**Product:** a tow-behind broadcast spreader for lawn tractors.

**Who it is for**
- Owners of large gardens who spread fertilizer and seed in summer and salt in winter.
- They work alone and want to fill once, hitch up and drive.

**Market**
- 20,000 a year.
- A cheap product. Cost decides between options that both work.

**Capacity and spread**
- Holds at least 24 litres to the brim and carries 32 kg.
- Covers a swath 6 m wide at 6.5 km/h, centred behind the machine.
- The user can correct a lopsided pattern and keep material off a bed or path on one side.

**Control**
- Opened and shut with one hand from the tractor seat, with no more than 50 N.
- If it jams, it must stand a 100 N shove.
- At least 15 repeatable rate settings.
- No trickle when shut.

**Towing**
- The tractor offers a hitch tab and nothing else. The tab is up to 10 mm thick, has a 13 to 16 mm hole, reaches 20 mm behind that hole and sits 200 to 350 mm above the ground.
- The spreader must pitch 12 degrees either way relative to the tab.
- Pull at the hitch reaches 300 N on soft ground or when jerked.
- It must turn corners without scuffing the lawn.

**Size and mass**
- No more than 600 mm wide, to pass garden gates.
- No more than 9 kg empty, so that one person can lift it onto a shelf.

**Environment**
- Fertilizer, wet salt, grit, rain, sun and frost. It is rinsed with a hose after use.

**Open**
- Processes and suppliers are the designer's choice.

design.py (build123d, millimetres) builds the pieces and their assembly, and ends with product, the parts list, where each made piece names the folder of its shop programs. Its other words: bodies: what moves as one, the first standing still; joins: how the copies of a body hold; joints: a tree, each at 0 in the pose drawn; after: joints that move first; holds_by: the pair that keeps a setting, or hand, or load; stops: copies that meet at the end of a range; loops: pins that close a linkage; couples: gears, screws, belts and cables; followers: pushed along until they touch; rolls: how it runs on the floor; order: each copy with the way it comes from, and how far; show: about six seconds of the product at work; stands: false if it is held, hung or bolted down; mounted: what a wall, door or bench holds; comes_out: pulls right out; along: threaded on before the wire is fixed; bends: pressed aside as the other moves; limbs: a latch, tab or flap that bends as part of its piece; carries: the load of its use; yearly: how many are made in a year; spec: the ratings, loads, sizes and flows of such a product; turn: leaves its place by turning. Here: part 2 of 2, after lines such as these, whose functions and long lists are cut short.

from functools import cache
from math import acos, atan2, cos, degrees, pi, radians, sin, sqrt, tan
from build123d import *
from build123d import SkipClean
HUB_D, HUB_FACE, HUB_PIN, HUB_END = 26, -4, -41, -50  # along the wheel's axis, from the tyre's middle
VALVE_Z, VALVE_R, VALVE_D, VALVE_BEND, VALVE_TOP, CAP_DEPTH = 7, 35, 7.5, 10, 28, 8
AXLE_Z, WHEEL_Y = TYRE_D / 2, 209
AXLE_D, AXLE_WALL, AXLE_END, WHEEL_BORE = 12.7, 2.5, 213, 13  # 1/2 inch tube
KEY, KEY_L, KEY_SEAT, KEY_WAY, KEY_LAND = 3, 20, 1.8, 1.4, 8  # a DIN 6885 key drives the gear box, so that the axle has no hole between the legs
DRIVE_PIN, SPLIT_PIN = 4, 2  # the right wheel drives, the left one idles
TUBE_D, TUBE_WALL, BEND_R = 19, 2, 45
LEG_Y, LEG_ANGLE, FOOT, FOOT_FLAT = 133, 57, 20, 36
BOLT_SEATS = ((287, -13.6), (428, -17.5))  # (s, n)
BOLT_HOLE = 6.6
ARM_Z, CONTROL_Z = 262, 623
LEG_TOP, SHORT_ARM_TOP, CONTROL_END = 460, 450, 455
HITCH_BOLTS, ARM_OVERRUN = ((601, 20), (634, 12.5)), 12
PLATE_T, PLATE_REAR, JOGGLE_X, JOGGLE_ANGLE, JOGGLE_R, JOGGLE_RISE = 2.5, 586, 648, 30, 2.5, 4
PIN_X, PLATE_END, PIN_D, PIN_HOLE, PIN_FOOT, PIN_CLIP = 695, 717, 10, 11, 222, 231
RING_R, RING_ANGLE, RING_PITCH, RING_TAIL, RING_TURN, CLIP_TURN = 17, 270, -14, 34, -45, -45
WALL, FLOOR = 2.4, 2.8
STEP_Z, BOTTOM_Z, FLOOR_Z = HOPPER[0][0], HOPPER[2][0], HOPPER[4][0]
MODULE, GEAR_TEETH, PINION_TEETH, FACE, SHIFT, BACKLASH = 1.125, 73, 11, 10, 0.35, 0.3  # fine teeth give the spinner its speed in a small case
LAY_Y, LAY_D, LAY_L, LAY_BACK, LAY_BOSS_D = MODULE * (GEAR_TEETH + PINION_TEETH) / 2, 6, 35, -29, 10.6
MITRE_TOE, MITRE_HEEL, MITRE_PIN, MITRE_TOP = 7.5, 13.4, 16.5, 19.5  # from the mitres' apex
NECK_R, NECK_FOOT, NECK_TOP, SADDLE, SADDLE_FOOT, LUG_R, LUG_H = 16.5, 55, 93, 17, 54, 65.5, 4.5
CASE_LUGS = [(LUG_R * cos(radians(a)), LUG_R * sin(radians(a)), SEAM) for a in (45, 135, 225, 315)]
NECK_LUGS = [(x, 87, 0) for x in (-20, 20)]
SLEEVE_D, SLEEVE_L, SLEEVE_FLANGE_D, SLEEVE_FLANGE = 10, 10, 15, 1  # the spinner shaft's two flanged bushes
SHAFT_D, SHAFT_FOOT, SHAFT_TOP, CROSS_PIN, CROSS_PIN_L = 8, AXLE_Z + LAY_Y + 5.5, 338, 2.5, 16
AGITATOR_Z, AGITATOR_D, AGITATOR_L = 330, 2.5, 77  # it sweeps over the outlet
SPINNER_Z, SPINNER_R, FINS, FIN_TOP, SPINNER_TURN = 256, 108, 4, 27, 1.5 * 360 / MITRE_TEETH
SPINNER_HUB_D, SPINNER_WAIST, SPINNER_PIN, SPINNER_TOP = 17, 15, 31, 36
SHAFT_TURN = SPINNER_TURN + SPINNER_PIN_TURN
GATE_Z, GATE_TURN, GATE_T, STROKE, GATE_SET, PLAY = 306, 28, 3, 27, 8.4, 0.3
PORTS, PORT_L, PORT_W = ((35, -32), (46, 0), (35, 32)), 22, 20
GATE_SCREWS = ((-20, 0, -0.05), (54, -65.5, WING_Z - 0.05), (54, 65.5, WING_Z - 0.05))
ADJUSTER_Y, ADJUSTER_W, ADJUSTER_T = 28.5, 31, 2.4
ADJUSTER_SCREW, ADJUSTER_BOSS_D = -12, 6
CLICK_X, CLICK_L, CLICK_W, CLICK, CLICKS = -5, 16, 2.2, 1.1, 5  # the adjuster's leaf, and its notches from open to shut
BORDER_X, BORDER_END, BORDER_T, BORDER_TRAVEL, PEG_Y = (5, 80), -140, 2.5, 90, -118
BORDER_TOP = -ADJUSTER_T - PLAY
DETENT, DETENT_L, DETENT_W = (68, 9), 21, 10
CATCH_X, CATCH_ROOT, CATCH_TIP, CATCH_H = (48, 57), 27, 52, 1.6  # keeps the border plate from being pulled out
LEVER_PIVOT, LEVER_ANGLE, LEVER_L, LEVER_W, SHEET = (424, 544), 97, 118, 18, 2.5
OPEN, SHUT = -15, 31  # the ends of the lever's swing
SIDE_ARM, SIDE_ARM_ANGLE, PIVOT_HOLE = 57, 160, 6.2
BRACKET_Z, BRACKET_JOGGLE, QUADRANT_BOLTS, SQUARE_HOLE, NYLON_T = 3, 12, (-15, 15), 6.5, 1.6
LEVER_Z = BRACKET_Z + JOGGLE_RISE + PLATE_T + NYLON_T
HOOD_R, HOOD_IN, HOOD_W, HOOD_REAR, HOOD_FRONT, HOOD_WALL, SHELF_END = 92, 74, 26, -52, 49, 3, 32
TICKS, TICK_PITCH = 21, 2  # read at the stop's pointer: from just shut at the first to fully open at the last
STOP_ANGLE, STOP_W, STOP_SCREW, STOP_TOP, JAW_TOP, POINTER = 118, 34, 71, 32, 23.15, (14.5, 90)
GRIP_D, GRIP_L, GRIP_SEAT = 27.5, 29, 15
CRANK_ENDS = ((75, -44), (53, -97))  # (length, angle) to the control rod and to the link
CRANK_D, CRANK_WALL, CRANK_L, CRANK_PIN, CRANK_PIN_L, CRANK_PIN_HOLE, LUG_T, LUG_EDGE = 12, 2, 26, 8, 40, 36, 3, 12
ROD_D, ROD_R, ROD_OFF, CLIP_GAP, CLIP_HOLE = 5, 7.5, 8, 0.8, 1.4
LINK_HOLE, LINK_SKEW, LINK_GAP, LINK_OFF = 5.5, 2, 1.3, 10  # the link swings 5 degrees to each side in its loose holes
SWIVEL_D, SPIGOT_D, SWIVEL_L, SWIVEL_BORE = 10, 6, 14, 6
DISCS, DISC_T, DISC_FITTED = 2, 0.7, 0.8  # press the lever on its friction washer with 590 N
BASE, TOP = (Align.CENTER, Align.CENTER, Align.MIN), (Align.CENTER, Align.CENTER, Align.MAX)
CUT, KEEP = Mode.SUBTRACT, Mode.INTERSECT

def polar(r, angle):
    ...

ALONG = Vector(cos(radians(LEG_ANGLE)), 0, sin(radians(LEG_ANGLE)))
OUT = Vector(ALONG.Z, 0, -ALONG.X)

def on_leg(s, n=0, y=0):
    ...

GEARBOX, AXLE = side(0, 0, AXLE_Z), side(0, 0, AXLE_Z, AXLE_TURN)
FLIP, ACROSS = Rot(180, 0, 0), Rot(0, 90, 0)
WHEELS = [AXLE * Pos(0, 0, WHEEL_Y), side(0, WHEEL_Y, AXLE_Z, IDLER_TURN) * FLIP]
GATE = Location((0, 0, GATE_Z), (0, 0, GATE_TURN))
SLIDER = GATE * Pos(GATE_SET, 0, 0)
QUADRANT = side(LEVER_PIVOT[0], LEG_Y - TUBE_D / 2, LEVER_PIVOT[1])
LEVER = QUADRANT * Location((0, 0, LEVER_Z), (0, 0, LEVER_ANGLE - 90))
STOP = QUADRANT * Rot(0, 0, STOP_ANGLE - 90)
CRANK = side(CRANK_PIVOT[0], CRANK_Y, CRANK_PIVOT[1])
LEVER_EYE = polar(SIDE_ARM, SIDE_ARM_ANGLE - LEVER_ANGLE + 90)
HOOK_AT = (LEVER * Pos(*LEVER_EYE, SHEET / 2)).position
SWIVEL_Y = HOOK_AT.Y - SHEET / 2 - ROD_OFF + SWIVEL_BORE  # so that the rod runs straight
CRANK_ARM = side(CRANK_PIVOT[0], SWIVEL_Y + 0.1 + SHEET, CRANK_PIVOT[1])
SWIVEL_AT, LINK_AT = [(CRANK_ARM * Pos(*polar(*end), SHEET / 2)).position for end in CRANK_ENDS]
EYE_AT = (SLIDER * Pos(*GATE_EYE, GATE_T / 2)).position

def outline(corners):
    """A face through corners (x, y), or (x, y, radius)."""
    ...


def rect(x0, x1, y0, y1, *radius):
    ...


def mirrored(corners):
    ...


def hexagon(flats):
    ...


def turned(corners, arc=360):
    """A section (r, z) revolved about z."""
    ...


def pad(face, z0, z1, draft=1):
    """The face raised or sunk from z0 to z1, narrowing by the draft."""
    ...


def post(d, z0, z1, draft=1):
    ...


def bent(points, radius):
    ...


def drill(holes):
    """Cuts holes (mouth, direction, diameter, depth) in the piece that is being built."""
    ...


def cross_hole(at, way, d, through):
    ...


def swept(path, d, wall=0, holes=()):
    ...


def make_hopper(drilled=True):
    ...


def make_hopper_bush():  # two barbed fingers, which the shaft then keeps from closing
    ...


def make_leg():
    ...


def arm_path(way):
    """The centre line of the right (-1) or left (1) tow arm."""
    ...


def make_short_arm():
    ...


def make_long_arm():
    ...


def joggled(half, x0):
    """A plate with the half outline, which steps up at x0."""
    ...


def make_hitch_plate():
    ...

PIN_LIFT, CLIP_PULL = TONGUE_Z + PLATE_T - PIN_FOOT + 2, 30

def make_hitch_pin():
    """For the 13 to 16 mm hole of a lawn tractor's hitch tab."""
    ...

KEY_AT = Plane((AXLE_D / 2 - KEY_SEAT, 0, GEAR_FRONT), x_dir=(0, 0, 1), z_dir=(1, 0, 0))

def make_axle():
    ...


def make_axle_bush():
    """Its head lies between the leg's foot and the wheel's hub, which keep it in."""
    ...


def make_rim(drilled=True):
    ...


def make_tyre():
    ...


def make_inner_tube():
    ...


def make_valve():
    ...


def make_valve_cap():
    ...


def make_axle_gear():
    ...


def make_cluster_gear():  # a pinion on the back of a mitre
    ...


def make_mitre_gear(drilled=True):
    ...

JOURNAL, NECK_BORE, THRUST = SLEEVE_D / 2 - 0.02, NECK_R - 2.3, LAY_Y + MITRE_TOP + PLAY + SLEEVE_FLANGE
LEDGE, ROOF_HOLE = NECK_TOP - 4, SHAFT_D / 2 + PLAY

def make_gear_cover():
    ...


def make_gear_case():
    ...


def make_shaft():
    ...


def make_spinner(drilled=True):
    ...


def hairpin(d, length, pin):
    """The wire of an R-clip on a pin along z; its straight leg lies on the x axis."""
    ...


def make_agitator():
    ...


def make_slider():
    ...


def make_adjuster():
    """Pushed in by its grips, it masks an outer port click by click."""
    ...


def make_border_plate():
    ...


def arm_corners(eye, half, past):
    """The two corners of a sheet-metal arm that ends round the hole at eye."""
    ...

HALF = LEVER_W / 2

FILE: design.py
LEVER_OUTLINE = [(-HALF, -HALF, 8.5), (HALF, -HALF, 8.5), *arm_corners((0, LEVER_L), HALF, HALF), (-HALF, 35, 5),
                 (LEVER_EYE[0] - 7, LEVER_EYE[1] + 8, 6.5), (LEVER_EYE[0] - 7, LEVER_EYE[1] - 8, 6.5), (-HALF, 17, 4)]
LEVER_HOLES = [((0, 0), PIVOT_HOLE), (LEVER_EYE, ROD_D + 0.3), ((0, LEVER_L), 4.3)]
CRANK_MIDDLE = (CRANK_ENDS[0][1] + CRANK_ENDS[1][1]) / 2

CRANK_ARM_OUTLINE = [(*polar(17, CRANK_MIDDLE + 143), 10), (*polar(17, CRANK_MIDDLE - 143), 10), *arm_corners(polar(*CRANK_ENDS[1]), 7.5, 7.5),
                     (*polar(22, CRANK_MIDDLE), 4), *arm_corners(polar(*CRANK_ENDS[0]), 7.5, 7.5)]
CRANK_ARM_HOLES = [((0, 0), CRANK_D + 0.1), (polar(*CRANK_ENDS[0]), SPIGOT_D + 0.2), (polar(*CRANK_ENDS[1]), LINK_HOLE)]
CRANK_BORE = [cross_hole((0, 0, 0), (0, 0, 1), CRANK_PIN + 0.2, CRANK_L)]


def blank(corners, holes):
    with BuildPart() as piece:
        extrude(outline(corners), amount=SHEET)
        for at, d in holes:
            with Locations(at):
                Hole(d / 2)
    return piece.part


def make_lever():
    return blank(LEVER_OUTLINE, LEVER_HOLES)


def make_crank_tube():  # with the forked arm welded on, the bell crank
    with BuildPart() as tube:
        Cylinder(CRANK_D / 2, CRANK_L)
        drill(CRANK_BORE)
    return tube.part


def make_crank_arm():
    return blank(CRANK_ARM_OUTLINE, CRANK_ARM_HOLES)


CONTROL_Y = CONTROL_Z - LEVER_PIVOT[1]
SHOULDER = 80
BRACKET = QUADRANT * Location((0, CONTROL_Y, BRACKET_Z), (0, 0, -90))
BRACKET_HALF = [(-7.5, -22.5, 6), (21, -22.5, 2), (25, -27, 3), (39, -27, 10), (CONTROL_Y + 9, -7.5, 7)]


def make_bracket():
    """Carries the lever's pivot; x runs down from the two DIN 603 bolts that clamp it and the quadrant to the tow arm."""
    with BuildPart() as bracket:
        add(joggled(BRACKET_HALF, BRACKET_JOGGLE))
        with Locations(*[(0, y) for y in QUADRANT_BOLTS]):
            Box(SQUARE_HOLE, SQUARE_HOLE, 2 * PLATE_T, mode=CUT)
        with Locations((CONTROL_Y, 0)):
            Hole(PIVOT_HOLE / 2)
    return bracket.part


def hood_plan(inset, inner):
    with BuildSketch() as plan:
        Circle(HOOD_R - inset)
        add(rect(HOOD_REAR, 0, 0, SHOULDER - inset))
        lean = 1.5 * bool(inset)
        add(outline([(HOOD_REAR + inset - lean, -30), (HOOD_FRONT - inset + lean, -30), (HOOD_FRONT - inset - lean / 4, 100), (HOOD_REAR + inset + lean / 4, 100)]), mode=KEEP)
        if inner:
            Circle(inner, mode=CUT)
            add(rect(-HOOD_R, HOOD_R, -HOOD_R, 0), mode=CUT)
    return plan.face()


def hood_room():
    """The hollow of the quadrant, open below, with the lever's slot through its roof."""
    with BuildPart() as room:
        extrude(hood_plan(HOOD_WALL, 0), amount=HOOD_W)
        add(turned([(0, 0), (HOOD_R, 0), (HOOD_R, HOOD_W - 3.05), (0, HOOD_W - 1.45)]), mode=KEEP)
        add(pad(rect(HOOD_REAR + 8, HOOD_FRONT - HOOD_WALL - 0.1, 70, HOOD_R + 1), LEVER_Z - 0.8, LEVER_Z + SHEET + 0.8, 0))
        split(bisect_by=Plane((0, CONTROL_Y + 7.5, BRACKET_Z), z_dir=(0, -0.009, 1)))
    return room.part


def bolt_slots():  # open below, so that the bracket slides in with its bolts
    return [pad(rect(x - BOLT_HOLE / 2, x + BOLT_HOLE / 2, CONTROL_Y - 14, CONTROL_Y + BOLT_HOLE / 2), -1, BRACKET_Z + 0.5, 0) for x in QUADRANT_BOLTS]


def make_quadrant():
    top = CONTROL_Y + 12
    with BuildPart() as quadrant:
        add(pad(hood_plan(0, HOOD_IN), 0, HOOD_W))
        add(pad(rect(HOOD_REAR, SHELF_END, CONTROL_Y - 11, top, 2), 0, BRACKET_Z + 0.2, 0))  # lies between the bracket and the tow arm
        add(pad(rect(HOOD_REAR + 0.1, HOOD_REAR + 2.6, CONTROL_Y, top - 0.5), 0, 9))
        add(pad(rect(HOOD_REAR + 1, SHELF_END - 1, CONTROL_Y + 7, top - 0.2, 1), 0, -TUBE_D / 2))  # a shelf that rests on the arm
        drill([((HOOD_REAR - 1, CONTROL_Y, -TUBE_D / 2), (1, 0, 0), TUBE_D, 90)])
        add([hood_room(), *bolt_slots()], mode=CUT)
        bead = turned([(HOOD_IN + 0.6, HOOD_W - 1), (HOOD_IN + 3, HOOD_W - 1), (HOOD_IN + 3, HOOD_W + 1.5), (HOOD_IN + 0.6, HOOD_W + 1.5)], 180)
        add(bead & pad(rect(HOOD_REAR + 0.6, HOOD_FRONT - 0.6, 0, HOOD_R), 0, HOOD_W + 2, 0))
        with PolarLocations(HOOD_R - 0.1, TICKS, STOP_ANGLE - degrees(atan2(*POINTER)), -TICK_PITCH * TICKS):
            add(post(1.1, HOOD_W, LEVER_Z + SHEET + 2, 0.8), mode=CUT)
    return quadrant.part


def make_rate_stop():
    floor = HOOD_W + 3.5
    with BuildPart() as stop:
        add(pad(rect(-STOP_W / 2, STOP_W / 2, 62, 81, 1.5), HOOD_W, STOP_TOP))
        add(pad(rect(2.2 - STOP_W / 2, STOP_W / 2 - 2.2, 64.2, 78.8, 1), STOP_TOP, floor), mode=CUT)
        add(pad(rect(-14, 14, 62, 64.6), HOOD_W, JAW_TOP, 0))  # heel
        with Locations(POINTER):
            add(pad(outline(mirrored([(2.5, -10), (2.2, -4), (0.5, 0)])), HOOD_W, HOOD_W + 3, 0))
        add(turned([(HOOD_IN + 0.4, HOOD_W), (HOOD_IN + 3.2, HOOD_W), (HOOD_IN + 3.2, HOOD_W + 1.7), (HOOD_IN + 0.4, HOOD_W + 1.7)]), mode=CUT)
        with Locations((0, STOP_SCREW)):
            add(post(10.5, floor - 1, STOP_TOP))
            Hole(2.2, 40)
    return stop.part


def make_stop_jaw():
    under, lean = JAW_TOP - 3, radians(STOP_ANGLE - LEVER_ANGLE + OPEN)
    face = [(y * tan(lean) - (HALF - 0.1) / cos(lean), y) for y in (75, 78.2)]
    with BuildPart() as jaw:
        add(pad(outline([(-11, 59.3, 1), (15, 59.3, 1), (15, 77, 1), (0, 80, 20), (-11, 79, 1)]), under, JAW_TOP, 0))
        add(pad(rect(-9, 13, 59.3, 61.8), JAW_TOP, JAW_TOP + 2.5, 0))  # keys it to the heel
        add(pad(outline([(-10, 75), *face, (-10, 78.2)]), under, LEVER_Z + 0.2, 0.8))  # meets the lever
        with Locations((0, STOP_SCREW)):
            add(post(11.5, under, under - 3))
            add(pad(hexagon(7.2), under, under - 3, 0), mode=CUT)
            Hole(2.2, 40)
    return jaw.part


def make_grip_half():
    r = GRIP_D / 2
    with BuildPart() as grip:
        add(turned([(r - 2.4, 0), (r, 0), (r - 0.6, 12, 60), (r - 2.6, GRIP_L, 2.5), (5, GRIP_L, 0.8), (4.8, GRIP_SEAT + 5), (2.2, GRIP_SEAT + 5), (2.2, GRIP_SEAT), (2.1, SHEET / 2),
                    (4.2, SHEET / 2), (4.4, GRIP_SEAT - 2.4), (6.5, GRIP_SEAT - 2.4), (6.9, GRIP_L - 2.4), (r - 4.8, GRIP_L - 2.4), (r - 3, 12)]))
        add(pad(hexagon(7.3), GRIP_SEAT + 5, GRIP_SEAT), mode=CUT)  # takes the nut or the screw's head
        add(pad(rect(-HALF - 0.1, HALF + 0.1, -r, -5), 0, SHEET / 2, 0), mode=CUT)
    return grip.part


ROD_WAY = Vector(HOOK_AT.X - SWIVEL_AT.X, 0, HOOK_AT.Z - SWIVEL_AT.Z).normalized()
ROD_CLIP = Plane(HOOK_AT + (0, SHEET / 2 + CLIP_GAP, 0), x_dir=ROD_WAY, z_dir=(0, 1, 0))
ROD_HOLES = [cross_hole(ROD_CLIP.origin, ROD_WAY, CLIP_HOLE, ROD_D)]


def rod_path():
    top, foot = HOOK_AT - (0, SHEET / 2 + ROD_OFF, 0), Vector(SWIVEL_AT.X, SWIVEL_Y - SWIVEL_BORE, SWIVEL_AT.Z)
    return bent([ROD_CLIP.origin + (0, 4, 0), top, foot - ROD_WAY * 20], ROD_R)


def make_control_rod():
    return swept(rod_path(), ROD_D, holes=ROD_HOLES)


LINK_WAY = Vector(polar(1, 90 + LINK_SKEW))
LINK_CLIPS = [Plane(EYE_AT - (0, 0, GATE_T / 2 + LINK_GAP), x_dir=polar(-1, GATE_TURN), z_dir=(0, 0, 1)),
              *[Plane(LINK_AT + LINK_WAY * way * (SHEET / 2 + LINK_GAP), x_dir=(0, 0, 1), z_dir=LINK_WAY) for way in (1, -1)]]
LINK_HOLES = [cross_hole(clip.origin, clip.x_dir, CLIP_HOLE, ROD_D) for clip in LINK_CLIPS]


def link_path():
    return bent([LINK_CLIPS[0].origin - (0, 0, 4), EYE_AT + (0, 0, GATE_T / 2 + ROD_R), LINK_AT - LINK_WAY * LINK_OFF, LINK_CLIPS[1].origin + LINK_WAY * 4], ROD_R)


def make_link():  # from the bell crank to the slider's eye, within 10 degrees of the gate's stroke
    return swept(link_path(), ROD_D, holes=LINK_HOLES)


SWIVEL = Plane((SWIVEL_AT.X, SWIVEL_Y, SWIVEL_AT.Z), x_dir=ROD_WAY, z_dir=(0, -1, 0)).location
GROOVE, GROOVE_D, SPIGOT_L = (-SHEET - 0.95, -SHEET - 0.2), 5, 5  # for a DIN 6799 clip
TAP_DEPTH = SWIVEL_L - SWIVEL_BORE + 1
SWIVEL_HOLES = [cross_hole((0, 0, SWIVEL_BORE), (1, 0, 0), ROD_D + 0.2, SWIVEL_D)]
SWIVEL_SECTION = [(0, -SPIGOT_L), (SPIGOT_D / 2 - 0.4, -SPIGOT_L), (SPIGOT_D / 2, 0.4 - SPIGOT_L), (SPIGOT_D / 2, 0),
                  (SWIVEL_D / 2 - 0.4, 0), (SWIVEL_D / 2, 0.4), (SWIVEL_D / 2, SWIVEL_L - 0.4), (SWIVEL_D / 2 - 0.4, SWIVEL_L), (0, SWIVEL_L)]


def make_swivel():  # its screw clamps the control rod, with the ports and the lever both fully open
    with BuildPart() as swivel:
        add(turned(SWIVEL_SECTION))
        revolve(Plane.XZ * rect(GROOVE_D / 2, SPIGOT_D, *GROOVE), mode=CUT)
        drill([*SWIVEL_HOLES, ((0, 0, SWIVEL_L), (0, 0, -1), 4, TAP_DEPTH)])
    return swivel.part


# ---- Standard parts

@cache
def make_hex_bolt(length, d=6, flats=10, high=4):
    with BuildPart() as bolt:
        extrude(hexagon(flats), amount=high)
        add(turned([(0, 0), (0.6 * flats, 0), (0.6 * flats, 0.8 * high), (0.48 * flats, high), (0, high)]), mode=KEEP)
        add(turned([(0, 0), (d / 2, 0), (d / 2, 0.6 - length), (d / 2 - 0.6, -length), (0, -length)]))
    return bolt.part


@cache
def make_nut(d, flats, height, collar=0):
    with BuildPart() as nut:
        extrude(hexagon(flats), amount=height)
        if collar:
            add(post(0.94 * flats, height, height + collar, 20))
        Hole(d / 2)
    return nut.part


@cache
def make_washer(bore, outside, thick):
    with BuildPart() as washer:
        Cylinder(outside / 2, thick, align=BASE)
        Hole(bore / 2)
    return washer.part


def make_disc_spring():
    """As the nut sets it; free, it stands 1 high."""
    with BuildPart() as disc:
        add(turned([(6.25, 0), (6.25, DISC_T), (3.1, DISC_FITTED), (3.1, DISC_FITTED - DISC_T)]))
    return disc.part

def make_tube_plug():  # its thin ribs bend back in the bore
    r, bore = TUBE_D / 2, TUBE_D / 2 - TUBE_WALL
    with BuildPart() as plug:
        add(turned([(0, 1.6), (bore - 2.4, 1.6), (bore - 2.4, -11), (bore - 1.2, -11), (bore - 1.2, 0), (r, 0), (r, 3, 1.2), (0, 3)]))
        with Locations(*[(0, 0, -2.4 * k) for k in range(1, 5)]):
            add(make_washer(2 * bore - 3, 2 * bore + 0.6, 0.9))
    return plug.part

def make_layshaft():
    with BuildPart() as pin:
        Cylinder(LAY_D / 2, LAY_L, align=BASE)
        chamfer(pin.edges().filter_by(GeomType.CIRCLE), 0.6)
    return pin.part


@cache
def make_pan_screw(d, length, head, high, point=0.6):
    with BuildPart() as screw:
        add(turned([(0, -length), (max(d / 2 - point, 0.3), -length), (d / 2, point - length), (d / 2, 0), (head / 2, 0), (head / 2, high, 0.55 * high), (0, high)]))
        with PolarLocations(0, 2, 0, 180):
            add(pad(rect(-0.27 * head, 0.27 * head, -0.06 * head, 0.06 * head), high, 0.45 * high, 0), mode=CUT)
    return screw.part


def make_cap_screw():
    with BuildPart() as screw:
        Cylinder(3.5, 4, align=BASE)
        Cylinder(2, 40, align=TOP)
        add(pad(hexagon(3), 4, 2, 0), mode=CUT)
    return screw.part


def make_carriage_bolt(length):
    with BuildPart() as bolt:
        with Locations((0, 0, -7.4)):
            Sphere(10.9)
        split(bisect_by=Plane.XY)
        Box(6, 6, 4, align=TOP)
        add(turned([(0, 0), (3, 0), (3, 0.6 - length), (2.4, -length), (0, -length)]))
    return bolt.part


def make_key():
    with BuildPart() as key:
        with BuildSketch():
            SlotOverall(KEY_L, KEY)
        extrude(amount=KEY)
    return key.part


def make_shaft_bush():
    with BuildPart() as bush:
        Cylinder(SLEEVE_FLANGE_D / 2, SLEEVE_FLANGE, align=BASE)
        Cylinder(SLEEVE_D / 2, SLEEVE_L - SLEEVE_FLANGE, align=TOP)
        Hole(SHAFT_D / 2 + 0.04)
    return bush.part


@cache
def make_wing_screw(length):
    with BuildPart() as screw:
        Cone(4, 3.5, 4.6, align=BASE)
        Cylinder(2, length, align=TOP)
        with PolarLocations(0, 2):
            add(Plane.XZ * pad(outline([(2, 1), (3.5, 1), (12, 7, 3), (6, 12, 3), (2, 4.2)]), -1, 1, 0))
    return screw.part


@cache
def make_spring_pin(d, length):
    with BuildPart() as pin:
        Cylinder(d / 2, length)
        Hole(0.3 * d)
        with Locations((0, -d / 2, 0)):
            Box(0.12 * d, d, length, mode=CUT)
    return pin.part


def make_clevis_pin():
    with BuildPart() as pin:
        Cylinder(7, 3, align=BASE)
        Cylinder(CRANK_PIN / 2, CRANK_PIN_L, align=TOP)
        drill([cross_hole((0, 0, -CRANK_PIN_HOLE), (1, 0, 0), SPLIT_PIN, CRANK_PIN)])
    return pin.part


def make_split_pin(d, through):
    """Opened behind what it passes through; it lies along x, and its legs spread along y."""
    r = through / 2
    with BuildPart() as pin:
        with Locations(Rot(0, 90, 0)):
            Cylinder(0.45 * d, through + d)
        with Locations((r + d, 0, 0)):
            Torus(0.675 * d, 0.25 * d)
        for way in (-1, 1):
            add(Solid.make_cylinder(0.275 * d, 3 * d, Plane((-r - 0.35 * d, way * 0.15 * d, 0), z_dir=(-0.5, way, 0))))
    return pin.part


@cache
def make_r_clip(d, length, pin):
    return swept(hairpin(d, length, pin), d)


def make_e_clip():
    with BuildPart() as clip:
        add(make_washer(5, 11, 0.7))
        add(pad(outline([(0, -2), (6, -3), (6, 3), (0, 2)]), 0, 0.7, 0), mode=CUT)
    return clip.part


if __name__ == "__main__":
    spindle = Rot(0, 0, SHAFT_TURN)
    seats = [(Plane(on_leg(s, 0, y), x_dir=ALONG, z_dir=-OUT).location, -n) for y in (-LEG_Y, LEG_Y) for s, n in BOLT_SEATS]
    hitch = [Pos(x, way * y, ARM_Z) for way in (-1, 1) for x, y in HITCH_BOLTS]
    clamp = TUBE_D / 2 + PLATE_T
    pin_at = Location((PIN_X, 0, PIN_FOOT), RING_TURN)
    mounts = [QUADRANT * Pos(x, CONTROL_Y, 0) for x in QUADRANT_BOLTS]
    grip = LEVER * Pos(0, LEVER_L, SHEET / 2)
    adjusters = [SLIDER * Pos(0, y, 0) for y in (-ADJUSTER_Y, ADJUSTER_Y)]
    tyre, tube, valve, cap, rim, leg, bush = make_tyre(), make_inner_tube(), make_valve(), make_valve_cap(), make_rim(), make_leg(), make_axle_bush()
    plate, adjuster, grip_half, plug, sleeve = make_hitch_plate(), make_adjuster(), make_grip_half(), make_tube_plug(), make_shaft_bush()
    nut6, washer6, disc, rod_clip = make_nut(6, 10, 5.2, 1.8), make_washer(6.4, 12, 1.6), make_disc_spring(), make_r_clip(1.2, 20, ROD_D)
    lugs = CRANK_L / 2 + PLAY + LUG_T + 0.1
    crank_pin = CRANK * Pos(0, 0, lugs)
    stack = QUADRANT * Pos(0, 0, BRACKET_Z + JOGGLE_RISE) * FLIP

    assembly = Compound(children=[
        Location() * make_hopper(),  # Hopper-1
        Pos(0, 0, FLOOR_Z + FLOOR) * make_hopper_bush(),  # Hopper bush-1
        *[Plane(on_leg(-FOOT, 0, way * LEG_Y), x_dir=(0, way, 0), z_dir=ALONG).location * leg for way in (-1, 1)],  # Leg
        *[Plane((0, way * (LEG_Y + TUBE_D / 2), AXLE_Z), z_dir=(0, way, 0)).location * bush for way in (-1, 1)],  # Axle bush
        Location() * make_short_arm(),  # Short arm-1
        Location() * make_long_arm(),  # Long arm-1
        *[Plane(on_leg(LEG_TOP, 0, y), z_dir=ALONG).location * plug for y in (-LEG_Y, LEG_Y)],  # Leg plug
        *[Plane(arm @ 1, z_dir=arm % 1).location * plug for arm in map(arm_path, (-1, 1))],  # Arm plug
        *[at * Pos(0, 0, deep) * washer6 for at, deep in seats],  # Washer M6
        *[at * Pos(0, 0, deep + 1.6) * make_hex_bolt(60) for at, deep in seats],  # Frame bolt
        *[at * FLIP * Pos(0, 0, 1.5 * TUBE_D) * nut6 for at, _ in seats],  # Lock nut M6
        *[Pos(0, 0, ARM_Z) * turn * Pos(0, 0, TUBE_D / 2) * plate for turn in (Rot(), FLIP)],  # Hitch plate
        *[at * Pos(0, 0, clamp) * make_hex_bolt(40) for at in hitch],  # Hitch bolt
        *[at * FLIP * Pos(0, 0, clamp) * nut6 for at in hitch],  # Lock nut M6
        pin_at * make_hitch_pin(),  # Hitch pin-1
        pin_at * Pos(0, 0, PIN_CLIP - PIN_FOOT) * Rot(0, 0, CLIP_TURN) * make_r_clip(2, 41, PIN_D),  # Hitch clip-1
        AXLE * make_axle(),  # Axle-1
        *[at * rim for at in WHEELS],  # Rim
        *[at * tyre for at in WHEELS],  # Tyre
        *[at * tube for at in WHEELS],  # Inner tube
        *[at * valve for at in WHEELS],  # Valve
        *[at * Pos(VALVE_R, 0, VALVE_TOP - CAP_DEPTH) * cap for at in WHEELS],  # Valve cap
        WHEELS[0] * Pos(0, 0, HUB_PIN) * make_split_pin(DRIVE_PIN, HUB_D + 0.4),  # Wheel pin-1
        WHEELS[1] * Pos(0, 0, HUB_FACE + 0.2) * make_washer(13, 24, 2.5),  # Wheel washer-1
        AXLE * Pos(0, 0, -WHEEL_Y) * make_split_pin(SPLIT_PIN, AXLE_D),  # Split pin-1
        AXLE * make_axle_gear(),  # Axle gear-1
        AXLE * KEY_AT.location * make_key(),  # Gear key-1
        GEARBOX * Pos(0, LAY_Y, LAY_BACK) * make_layshaft(),  # Layshaft-1
        GEARBOX * Pos(0, LAY_Y, 0) * FLIP * make_cluster_gear(),  # Cluster gear-1
        GEARBOX * make_gear_case(),  # Gear case-1
        GEARBOX * make_gear_cover(),  # Gear cover-1
        *[GEARBOX * Pos(x, y, z + LUG_H) * make_pan_screw(2.9, 13, 5.5, 2.4, 2.3) for x, y, z in CASE_LUGS + NECK_LUGS],  # Case screw
        *[at * sleeve for at in (Pos(0, 0, AXLE_Z + THRUST - 0.03) * FLIP, Pos(0, 0, AXLE_Z + LEDGE + 0.03))],  # Shaft bush
        spindle * make_shaft(),  # Shaft-1
        spindle * Pos(0, 0, AXLE_Z + LAY_Y) * make_mitre_gear(),  # Mitre gear-1
        Location((0, 0, SPINNER_Z), SPINNER_TURN) * make_spinner(),  # Spinner-1
        *[spindle * Pos(0, 0, z) * ACROSS * make_spring_pin(CROSS_PIN, CROSS_PIN_L) for z in (AXLE_Z + LAY_Y + MITRE_PIN, SPINNER_Z + SPINNER_PIN)],  # Shaft pin
        spindle * Pos(0, 0, AGITATOR_Z) * make_agitator(),  # Agitator-1
        SLIDER * make_slider(),  # Slider-1
        *[GATE * Pos(*at) * FLIP * make_washer(4.3, 16, 1.2) for at in GATE_SCREWS],  # Gate washer
        *[GATE * Pos(x, y, z - 1.2) * FLIP * make_pan_screw(4.2, 13, 8, 3.5, 3.3) for x, y, z in GATE_SCREWS],  # Gate screw
        *[at * adjuster for at in adjusters],  # Adjuster
        *[at * Pos(ADJUSTER_SCREW, 0, -ADJUSTER_T - 0.15) * FLIP * make_washer(3.2, 9, 0.8) for at in adjusters],  # Adjuster washer
        *[at * Pos(ADJUSTER_SCREW, 0, -ADJUSTER_T - 0.95) * FLIP * make_pan_screw(2.9, 9.5, 5.5, 2.4, 2.3) for at in adjusters],  # Adjuster screw
        SLIDER * make_border_plate(),  # Border plate-1
        CRANK * make_crank_tube(),  # Crank tube-1
        CRANK_ARM * make_crank_arm(),  # Crank arm-1
        Location() * make_link(),  # Link-1
        *[at.location * rod_clip for at in LINK_CLIPS],  # Link clip
        crank_pin * make_clevis_pin(),  # Crank pin-1
        CRANK * FLIP * Pos(0, 0, lugs) * make_washer(8.4, 16, 1.6),  # Washer M8-1
        crank_pin * Pos(0, 0, -CRANK_PIN_HOLE) * make_split_pin(SPLIT_PIN, CRANK_PIN),  # Crank split pin-1
        Location() * make_control_rod(),  # Control rod-1
        ROD_CLIP.location * rod_clip,  # Rod clip-1
        SWIVEL * make_swivel(),  # Swivel-1
        SWIVEL * Pos(0, 0, GROOVE[0]) * make_e_clip(),  # E-clip-1
        SWIVEL * Pos(0, 0, SWIVEL_BORE + ROD_D / 2 + 10) * make_pan_screw(4, 10, 8, 3.1),  # Clamp screw-1
        SWIVEL * Pos(0, 0, SWIVEL_L) * make_nut(4, 7, 2),  # Jam nut-1
        QUADRANT * make_quadrant(),  # Quadrant-1
        BRACKET * make_bracket(),  # Bracket-1
        *[at * Pos(0, 0, BRACKET_Z + PLATE_T) * make_carriage_bolt(35) for at in mounts],  # Quadrant bolt
        *[at * FLIP * Pos(0, 0, TUBE_D) * washer6 for at in mounts],  # Washer M6
        *[at * FLIP * Pos(0, 0, TUBE_D + 1.6) * nut6 for at in mounts],  # Lock nut M6
        LEVER * make_lever(),  # Lever-1
        LEVER * Pos(0, 0, SHEET) * make_pan_screw(6, 20, 12, 4.6),  # Pivot screw-1
        LEVER * FLIP * make_washer(6.4, 18, NYLON_T),  # Nylon washer-1
        *[stack * Pos(0, 0, (k + k % 2) * DISC_FITTED) * Rot(180 * k, 0, 0) * disc for k in range(DISCS)],  # Disc spring
        stack * Pos(0, 0, DISCS * DISC_FITTED) * washer6,  # Washer M6-7
        stack * Pos(0, 0, DISCS * DISC_FITTED + 1.6) * nut6,  # Lock nut M6-11
        *[grip * turn * grip_half for turn in (Rot(), Rot(0, 180, 0))],  # Grip half
        grip * Pos(0, 0, GRIP_SEAT) * make_cap_screw(),  # Grip screw-1
        grip * Rot(0, 180, 0) * Pos(0, 0, GRIP_SEAT) * make_nut(4, 7, 3.2, 1.8),  # Lock nut M4-1
        STOP * make_rate_stop(),  # Rate stop-1
        STOP * make_stop_jaw(),  # Stop jaw-1
        STOP * Pos(0, STOP_SCREW, STOP_TOP) * Rot(0, 0, -28) * make_wing_screw(16),  # Wing screw-1
        STOP * Pos(0, STOP_SCREW, JAW_TOP - 3) * FLIP * make_nut(4, 7, 3.2),  # Stop nut-1
    ])


def made(name, material, finish, **more):
    return name, {"folder": name.lower().replace(" ", "_"), "material": material, "finish": finish, **more}


def bought(name, what, **more):
    return name, {"bought": what, **more}


def thread(d, pitch, z0, z1, x=0, male=True):
    return [{"male": male, "d": d, "pitch": pitch, "from": [x, 0, z0], "to": [x, 0, z1]}]


def copies(name, first, last):
    return [f"{name}-{k}" for k in range(first, last + 1)]


def wheel(k):
    return [f"{name}-{k}" for name in ("Rim", "Tyre", "Inner tube", "Valve", "Valve cap")]


def hinge(name, on, moves, at, axis=(0, 1, 0), **more):
    return {"name": name, "type": "hinge", "on": on, "moves": moves, "at": at, "axis": axis, **more}


def slide(name, on, moves, axis, travel, start=0, **more):
    return {"name": name, "type": "slide", "on": on, "moves": moves, "at": GATE.position, "axis": axis, "range": [start, start + travel], **more}


def click(name, k, y):
    """The leaf of an adjuster."""
    root, half = CLICK_X - CLICK_L, ADJUSTER_W / 2
    return {"name": name, "of": f"Adjuster-{k}", "box": [[root, half - CLICK_W - 0.1, -3], [CLICK_X + 3.5, half + 2, 1]],
            "at": (SLIDER * Pos(root, y + half - CLICK_W / 2, -ADJUSTER_T / 2)).position, "axis": DOWN, "range": [0, 4.2]}


def put(what, way=None, travel=0):
    return {"put": [what] if isinstance(what, str) else what, **({"from": way, "travel": travel} if way else {})}


def fit_wheel(k):
    at = Plane(WHEELS[k - 1])
    swing = {"at": at.from_local_coords((VALVE_R + VALVE_BEND, 0, VALVE_Z + VALVE_BEND)), "axis": at.y_dir, "angle": -90}
    steps = [put(f"Rim-{k}"), {**put(f"Valve-{k}", at.x_dir, 30), "turn": swing}, put(f"Valve cap-{k}", at.z_dir, 15), put([f"Tyre-{k}", f"Inner tube-{k}"], at.z_dir, 80)]
    return [{"group": f"wheel {k}", "steps": steps}, put(f"@wheel {k}", at.z_dir, 70)]


X, Y, Z, RIGHT, DOWN = (1, 0, 0), (0, 1, 0), (0, 0, 1), (0, -1, 0), (0, 0, -1)
GATE_WAY, GATE_ACROSS, PIN_WAY = [Vector(polar(1, a)) for a in (GATE_TURN, GATE_TURN + 90, SHAFT_TURN)]
AXLE_WAY, LEVER_WAY, CLIP_WAY = Plane(AXLE).x_dir, Plane(LEVER).y_dir, -Vector(polar(1, RING_TURN + CLIP_TURN))
BLACK, PAINT, ZINC = "black plastic", "black paint", "zinc steel"
TYRE = "pneumatic tyre 4.10/3.50-4 with inner tube and bent valve, 135 kg"
SPRING = {"material": "spring steel", "finish": ZINC, "flexible": True}
STAINLESS = {"material": "stainless steel", "finish": "stainless steel"}

product = {
    "name": "Tow-behind broadcast spreader",
    "yearly": 20000,
    "pieces": dict([
        made("Hopper", "PP", "#0f4690 plastic"), made("Hopper bush", "PA6", BLACK), made("Axle bush", "PA6", BLACK),
        *[made(name, "structural steel S355", PAINT) for name in ("Leg", "Short arm", "Long arm")],
        *[made(name, "mild steel S235", ZINC) for name in ("Hitch plate", "Hitch pin", "Bracket")],
        made("Axle", "stainless steel 304", "stainless steel"), made("Shaft", "stainless steel 304", "stainless steel"),
        made("Rim", "PP-GF30", "white plastic"), made("Spinner", "PP", BLACK), made("Agitator", "stainless spring steel 301", "stainless steel", flexible=True),
        made("Axle gear", "acetal (POM)", BLACK), made("Cluster gear", "PA6", "white plastic"), made("Mitre gear", "acetal (POM)", BLACK),
        made("Gear case", "PP", BLACK), made("Gear cover", "PP", BLACK),
        made("Slider", "PP", BLACK), made("Adjuster", "PP", BLACK), made("Border plate", "PP", BLACK),
        *[made(name, "structural steel S355", ZINC) for name in ("Lever", "Control rod", "Crank tube", "Crank arm", "Link")],
        made("Swivel", "cold-heading steel C10C", ZINC, threads=thread(4, 0.7, SWIVEL_BORE, SWIVEL_L, male=False)),
        made("Quadrant", "PA6-GF30", BLACK), made("Rate stop", "PA6-GF30", BLACK), made("Stop jaw", "PA6-GF30", BLACK), made("Grip half", "PP", BLACK),
        bought("Tyre", TYRE, material="rubber", finish="black rubber", grams=850),
        bought("Inner tube", TYRE, material="butyl rubber", finish="black rubber", grams=170, flexible=True),
        bought("Valve", TYRE, material="brass", finish="brass", grams=12, threads=thread(VALVE_D, 0.8, VALVE_TOP, VALVE_TOP - CAP_DEPTH, x=VALVE_R)),
        bought("Valve cap", TYRE, material="PP", finish=BLACK, grams=1, threads=thread(VALVE_D, 0.8, 0, CAP_DEPTH, male=False)),
        bought("Frame bolt", "ISO4017 M6x60"), bought("Hitch bolt", "ISO4017 M6x40"),
        bought("Quadrant bolt", "carriage bolt M6 x 35, DIN 603, class 4.6, zinc plated", material="zinc steel", finish=ZINC, grams=9.6, threads=thread(6, 1, -35, -17)),
        bought("Lock nut M6", "ISO7040 M6"), bought("Lock nut M4", "ISO10511 M4"), bought("Stop nut", "ISO4032 M4"), bought("Jam nut", "ISO4035 M4"),
        bought("Washer M8", "ISO7089 M8"), bought("Washer M6", "ISO7089 M6"), bought("Wheel washer", "ISO7089 M12"),
        bought("E-clip", "DIN6799 5"), bought("Layshaft", "ISO2338 6x35"),
        bought("Gear key", "parallel key DIN6885 A 3 x 3 x 20, stainless A4", grams=1.4, **STAINLESS),
        bought("Shaft bush", "flanged plain bush 8 x 10 x 10, flange 15, plastic", material="filled pa6 with solid lubricant", finish="dark grey plastic", grams=0.55),
        bought("Nylon washer", "plastic washer M6, 6.4 x 18 x 1.6, wide, nylon", material="pa66", finish="white nylon", grams=0.4),
        bought("Adjuster washer", "large or penny washer ISO7093 M3, 9 x 0.8, zinc steel", material="mild steel", finish=ZINC, grams=0.35),
        bought("Gate washer", "large or penny washer M4, 16 x 1.2, zinc steel", material="steel", finish=ZINC, grams=1.8),
        *[bought(f"{tube} plug", "ribbed tube end plug for tube dia. 19 x 1-2", material="polyethylene", finish=BLACK, grams=1.4, flexible=True) for tube in ("Leg", "Arm")],

        bought("Crank pin", "clevis pin ISO2341 B 8 x 40, 2 mm cross hole, zinc-plated", material="steel", finish=ZINC, grams=19),
        bought("Disc spring", "disc spring DIN 2093 A, 12.5 x 6.2 x 0.7, 660 N", grams=0.5, **SPRING),
        bought("Pivot screw", "ISO7045 M6x20"), bought("Clamp screw", "ISO7045 M4x10"), bought("Grip screw", "ISO4762 M4x40"),

        bought("Case screw", "TAPPING 2.9x13"), bought("Gate screw", "TAPPING 4.2x13"), bought("Adjuster screw", "TAPPING 2.9x9.5"),
        bought("Wing screw", "wing screw M4 x 16, DIN 316, zinc steel", material="steel", finish=ZINC, grams=4, threads=thread(4, 0.7, -16, 0)),
        bought("Shaft pin", "slotted spring pin ISO 8752 2.5 x 16, stainless A2", grams=0.4, flexible=True, **STAINLESS),
        bought("Hitch clip", "R-clip 2 mm, for 8 to 10 mm pin, DIN11024", grams=2.4, **SPRING),
        *[bought(f"{rod} clip", "R-clip 1.2 mm, for 4 to 6 mm pin", grams=0.4, **SPRING) for rod in ("Rod", "Link")],
        bought("Wheel pin", "opened split pin ISO1234 4 x 40, stainless A2", grams=4, set=True, **STAINLESS),
        bought("Split pin", "opened split pin ISO1234 2 x 20", material="mild steel", finish=ZINC, grams=0.5, flexible=True),
        bought("Crank split pin", "opened split pin ISO1234 2 x 16", material="mild steel", finish=ZINC, grams=0.4, flexible=True),
    ]),
    "bodies": {
        "frame": ["Hopper-1"],  # the gear box is counted to it, though it rides on the axle gear's hub and only the shaft keeps it from turning
        "axle": ["Axle-1", "Axle gear-1", "Gear key-1", "Wheel pin-1", "Wheel washer-1", "Split pin-1", *wheel(1)],
        "idler": wheel(2),
        "cluster": ["Cluster gear-1"],
        "spindle": ["Shaft-1", "Mitre gear-1", "Spinner-1", "Agitator-1", *copies("Shaft pin", 1, 2)],
        "lever": ["Lever-1", *copies("Grip half", 1, 2), "Grip screw-1", "Lock nut M4-1"],
        "rod": ["Control rod-1", "Rod clip-1", "Swivel-1", "E-clip-1", "Clamp screw-1", "Jam nut-1"],  # slackened, the rod slides in the swivel to calibrate
        "crank": ["Crank tube-1", "Crank arm-1"], "link": ["Link-1", *copies("Link clip", 1, 3)],
        "slider": ["Slider-1", *copies("Adjuster washer", 1, 2), *copies("Adjuster screw", 1, 2)],
        "right adjuster": ["Adjuster-1"], "left adjuster": ["Adjuster-2"], "border plate": ["Border plate-1"],
        "stop": ["Rate stop-1", "Stop jaw-1", "Wing screw-1", "Stop nut-1"],
        "hitch pin": ["Hitch pin-1"], "hitch clip": ["Hitch clip-1"],
    },
    "joins": [["Hopper bush-1", "Hopper-1", "snap"], ["Agitator-1", "Shaft-1", "clamp"], ["Rod clip-1", "Control rod-1", "clamp"],
              *[[f"Link clip-{k}", "Link-1", "clamp"] for k in (1, 2, 3)],
              ["Shaft pin-1", "Shaft-1", "press"], ["Shaft pin-2", "Shaft-1", "press"],
              ["Leg plug-1", "Leg-1", "press"], ["Leg plug-2", "Leg-2", "press"], ["Arm plug-1", "Short arm-1", "press"], ["Arm plug-2", "Long arm-1", "press"],
              ["Crank arm-1", "Crank tube-1", "weld"],  # a MIG fillet on the inner face, in a jig
              ["Tyre-1", "Rim-1", "press"], ["Tyre-2", "Rim-2", "press"],  # the tube's air also presses the beads against the flanges
              ["Valve-1", "Inner tube-1", "glue"], ["Valve-2", "Inner tube-2", "glue"]],  # vulcanised by the tube's maker
    "joints": [
        hinge("axle", "frame", "axle", (0, 0, AXLE_Z)),
        hinge("idler", "frame", "idler", (0, WHEEL_Y, AXLE_Z)),
        hinge("layshaft", "frame", "cluster", (0, 0, AXLE_Z + LAY_Y)),
        hinge("spinner", "frame", "spindle", (0, 0, SPINNER_Z), axis=Z),
        hinge("lever", "frame", "lever", LEVER.position, range=[OPEN, SHUT], holds_by=["Nylon washer-1", "Lever-1"]),
        hinge("hook", "lever", "rod", HOOK_AT, range=[-31, 17]),
        hinge("crank", "frame", "crank", CRANK.position, range=[-23.5, 11.3]),
        slide("gate", "frame", "slider", GATE_WAY, STROKE, -GATE_SET),
        {"name": "eye", "type": "ball", "on": "slider", "moves": "link", "at": EYE_AT, "axis": Z, "range": {"tilt": [-3, 3], "lean": [-3, 3], "turn": [-7, 3.5]}},
        *[slide(f"{name} port", "slider", f"{name} adjuster", GATE_WAY, PORT_L, holds_by=[f"Adjuster-{k}", "Slider-1"]) for k, name in ((1, "right"), (2, "left"))],
        slide("border", "slider", "border plate", GATE_ACROSS, BORDER_TRAVEL, holds_by=["Slider-1", "Border plate-1"]),
        hinge("rate", "frame", "stop", QUADRANT.position, range=[0, SHUT - OPEN], after={"lever": SHUT}, holds_by=["Rate stop-1", "Quadrant-1"]),
        {"name": "hitch", "type": "turn-slide", "on": "frame", "moves": "hitch pin", "at": (PIN_X, 0, ARM_Z), "axis": Z,
         "range": [0, PIN_LIFT], "comes_out": True, "after": {"clip": CLIP_PULL}, "holds_by": "hand"},
        {"name": "clip", "type": "slide", "on": "hitch pin", "moves": "hitch clip", "at": (PIN_X, 0, PIN_CLIP), "axis": CLIP_WAY,
         "range": [0, CLIP_PULL], "comes_out": True, "holds_by": ["Hitch clip-1", "Hitch pin-1"]},
    ],
    "loops": [{"between": ["rod", "crank"], "at": SWIVEL_AT, "axis": Y}, {"between": ["link", "crank"], "type": "ball", "at": LINK_AT}],
    "stops": [{"joint": "lever", "at": OPEN, "between": ["Lever-1", "Stop jaw-1"]}, {"joint": "lever", "at": SHUT, "between": ["Lever-1", "Quadrant-1"]},
              {"joint": "border", "at": 0, "between": ["catch", "Slider-1"]}, {"joint": "border", "at": BORDER_TRAVEL, "between": ["Border plate-1", "Slider-1"]},
              {"joint": "hitch.slide", "at": 0, "between": ["Hitch pin-1", "Hitch plate-1"]}],
    "couples": [{"follows": "layshaft", "drive": "axle", "ratio": -GEAR_TEETH / PINION_TEETH, "between": ["Cluster gear-1", "Axle gear-1"]},
                {"follows": "spinner", "drive": "layshaft", "ratio": -1, "between": ["Mitre gear-1", "Cluster gear-1"]}],
    "bends": [["Hitch clip-1", "Hitch pin-1"]],
    "limbs": [{"name": "detent", "of": "Slider-1", "box": [[DETENT[0] - DETENT_W / 2 - 0.5, DETENT[1] - 3, -4], [DETENT[0] + DETENT_W / 2 + 0.5, DETENT[1] + DETENT_L, GATE_T + 1]],
               "at": (SLIDER * Pos(DETENT[0], DETENT[1] + DETENT_L, GATE_T / 2)).position, "axis": -GATE_WAY, "range": [0, 3.2]},
              {"name": "catch", "of": "Border plate-1", "box": [[CATCH_X[0] - 1, CATCH_ROOT, -6], [CATCH_X[1] + 1, CATCH_TIP + 1, 0]],
               "at": (SLIDER * Pos(CATCH_X[0], CATCH_ROOT, BORDER_TOP - BORDER_T / 2)).position, "axis": -GATE_WAY, "range": [0, 4.5]},
              click("right click", 1, -ADJUSTER_Y), click("left click", 2, ADJUSTER_Y)],
    "followers": [{"joint": limb, "between": [limb, on], "toward": -1} for limb, on in (("detent", "Border plate-1"), ("right click", "Slider-1"), ("left click", "Slider-1"))],
    "rolls": {"along": X, "wheels": [["axle", "Tyre-1"], ["idler", "Tyre-2"]]},
    "order": [
        {"group": "gear box", "steps": [
            put("Gear case-1"), put("Layshaft-1", RIGHT, 45), put("Axle gear-1", RIGHT, 55), put("Cluster gear-1", RIGHT, 45),
            {"group": "spindle", "steps": [put("Shaft-1"), put("Mitre gear-1", DOWN, 20), put("Shaft pin-1", PIN_WAY, 20), put("Shaft bush-1", Z, 150), put("Shaft bush-2", Z, 130)]},
            put("@spindle", RIGHT, 45),
            put("Gear cover-1", RIGHT, 45), put(copies("Case screw", 1, 6), RIGHT, 20),
            put("Spinner-1", Z, 95), put("Shaft pin-2", PIN_WAY, 20)]},
        put("Axle-1"), put("Gear key-1", AXLE_WAY, 10), put("@gear box", RIGHT, 270),
        *[step for k, way in ((1, RIGHT), (2, Y)) for step in (
            {"group": f"leg {k}", "steps": [put(f"Leg-{k}"), put(f"Leg plug-{k}", ALONG, 15), put(f"Axle bush-{k}", way, 20)]}, put(f"@leg {k}", way, 100))],
        {"group": "gate", "steps": [
            put("Slider-1"), put(copies("Adjuster", 1, 2), DOWN, 15), put(copies("Adjuster washer", 1, 2), DOWN, 10), put(copies("Adjuster screw", 1, 2), DOWN, 15)]},
        {"group": "crank", "steps": [put("Crank tube-1"), put("Crank arm-1", Y, 15), put("Link-1", -LINK_WAY, 15), put(copies("Link clip", 2, 3), DOWN, 20)]},
        {"group": "hopper", "steps": [
            put("Hopper-1"), put("Hopper bush-1", Z, 20),
            put("@crank", DOWN, 30), put("Crank pin-1", RIGHT, 45), put("Washer M8-1", Y, 10), put("Crank split pin-1", X, 20),
            put("@gate", DOWN, 30), put(copies("Gate washer", 1, 3), DOWN, 15), put(copies("Gate screw", 1, 3), DOWN, 20),
            put("Link clip-1", GATE_WAY, 20), put("Border plate-1", -GATE_ACROSS, 130)]},
        put("@hopper", Z, 150), put("Agitator-1", -PIN_WAY, 60),
        put(["Short arm-1", "Long arm-1"], OUT, 60), put("Arm plug-1", ALONG, 15), put("Arm plug-2", X, 15),
        put(copies("Washer M6", 1, 4), -OUT, 20), put(copies("Frame bolt", 1, 4), -OUT, 70), put(copies("Lock nut M6", 1, 4), OUT, 25),
        put("Hitch plate-1", Z, 20), put("Hitch plate-2", DOWN, 20), put(copies("Hitch bolt", 1, 4), Z, 45), put(copies("Lock nut M6", 5, 8), DOWN, 25),
        put("Hitch pin-1", Z, 60), put("Hitch clip-1", CLIP_WAY, CLIP_PULL),
        *fit_wheel(1), *fit_wheel(2),
        put("Wheel pin-1", AXLE_WAY, 40), put("Wheel washer-1", Y, 45), put("Split pin-1", AXLE_WAY, 20),
        {"group": "control", "steps": [
            {"group": "bracket", "steps": [put("Bracket-1"), put(copies("Quadrant bolt", 1, 2), RIGHT, 40)]}, put("Quadrant-1"), put("@bracket", DOWN, 35),
            put("Lever-1", -LEVER_WAY, 130), put("Nylon washer-1", DOWN, 25), put("Pivot screw-1", RIGHT, 25),
            *[put(name, Y, 15) for name in (*copies("Disc spring", 1, DISCS), "Washer M6-7", "Lock nut M6-11")],
            put("Grip half-1", RIGHT, 15), put("Grip half-2", Y, 15), put("Lock nut M4-1", Y, 20), put("Grip screw-1", RIGHT, 55),
            {"group": "jaw", "steps": [put("Stop jaw-1"), put("Stop nut-1", Y, 10)]}, put("@jaw", -LEVER_WAY, 20), put("Rate stop-1", RIGHT, 15), put("Wing screw-1", RIGHT, 25)]},
        put("@control", RIGHT, 40), put(copies("Washer M6", 5, 6), Y, 15), put(copies("Lock nut M6", 9, 10), Y, 15),
        {"group": "rod", "steps": [put("Control rod-1"), put("Swivel-1", -ROD_WAY, 30),
                                   {"group": "clamp", "steps": [put("Clamp screw-1"), put("Jam nut-1", Y, 10)]}, put("@clamp", RIGHT, 15)]},
        put("@rod", RIGHT, 20), put("Rod clip-1", -ROD_WAY, 20), put("E-clip-1", -ROD_WAY, 12),
    ],
    "show": [{"move": {"lever": SHUT}, "seconds": 1}, {"move": {"roll": 150}, "seconds": 1},
             {"move": {"lever": OPEN, "roll": 350}, "seconds": 1}, {"move": {"roll": 900}, "seconds": 2.5, "steady": True},
             {"move": {"lever": SHUT, "roll": 1000}, "seconds": 1}],
    "carries": [{"on": ["Hopper-1"], "newtons": 353}],
    "stands": False, "mounted": ["Hitch pin-1"],  # it runs on its wheels, with the upper hitch plate resting on the tractor's tab at this pin
    "spec": {"size": [850, 520, 675], "grams": 7500,
             "work": [{"drive": "lever", "by": "hand", "out": "gate", "travel": 26, "newtons": 30}],
             "loads": [{"joint": "lever", "newtons": 100}, {"joint": "axle", "newton_metres": 4}]},
}
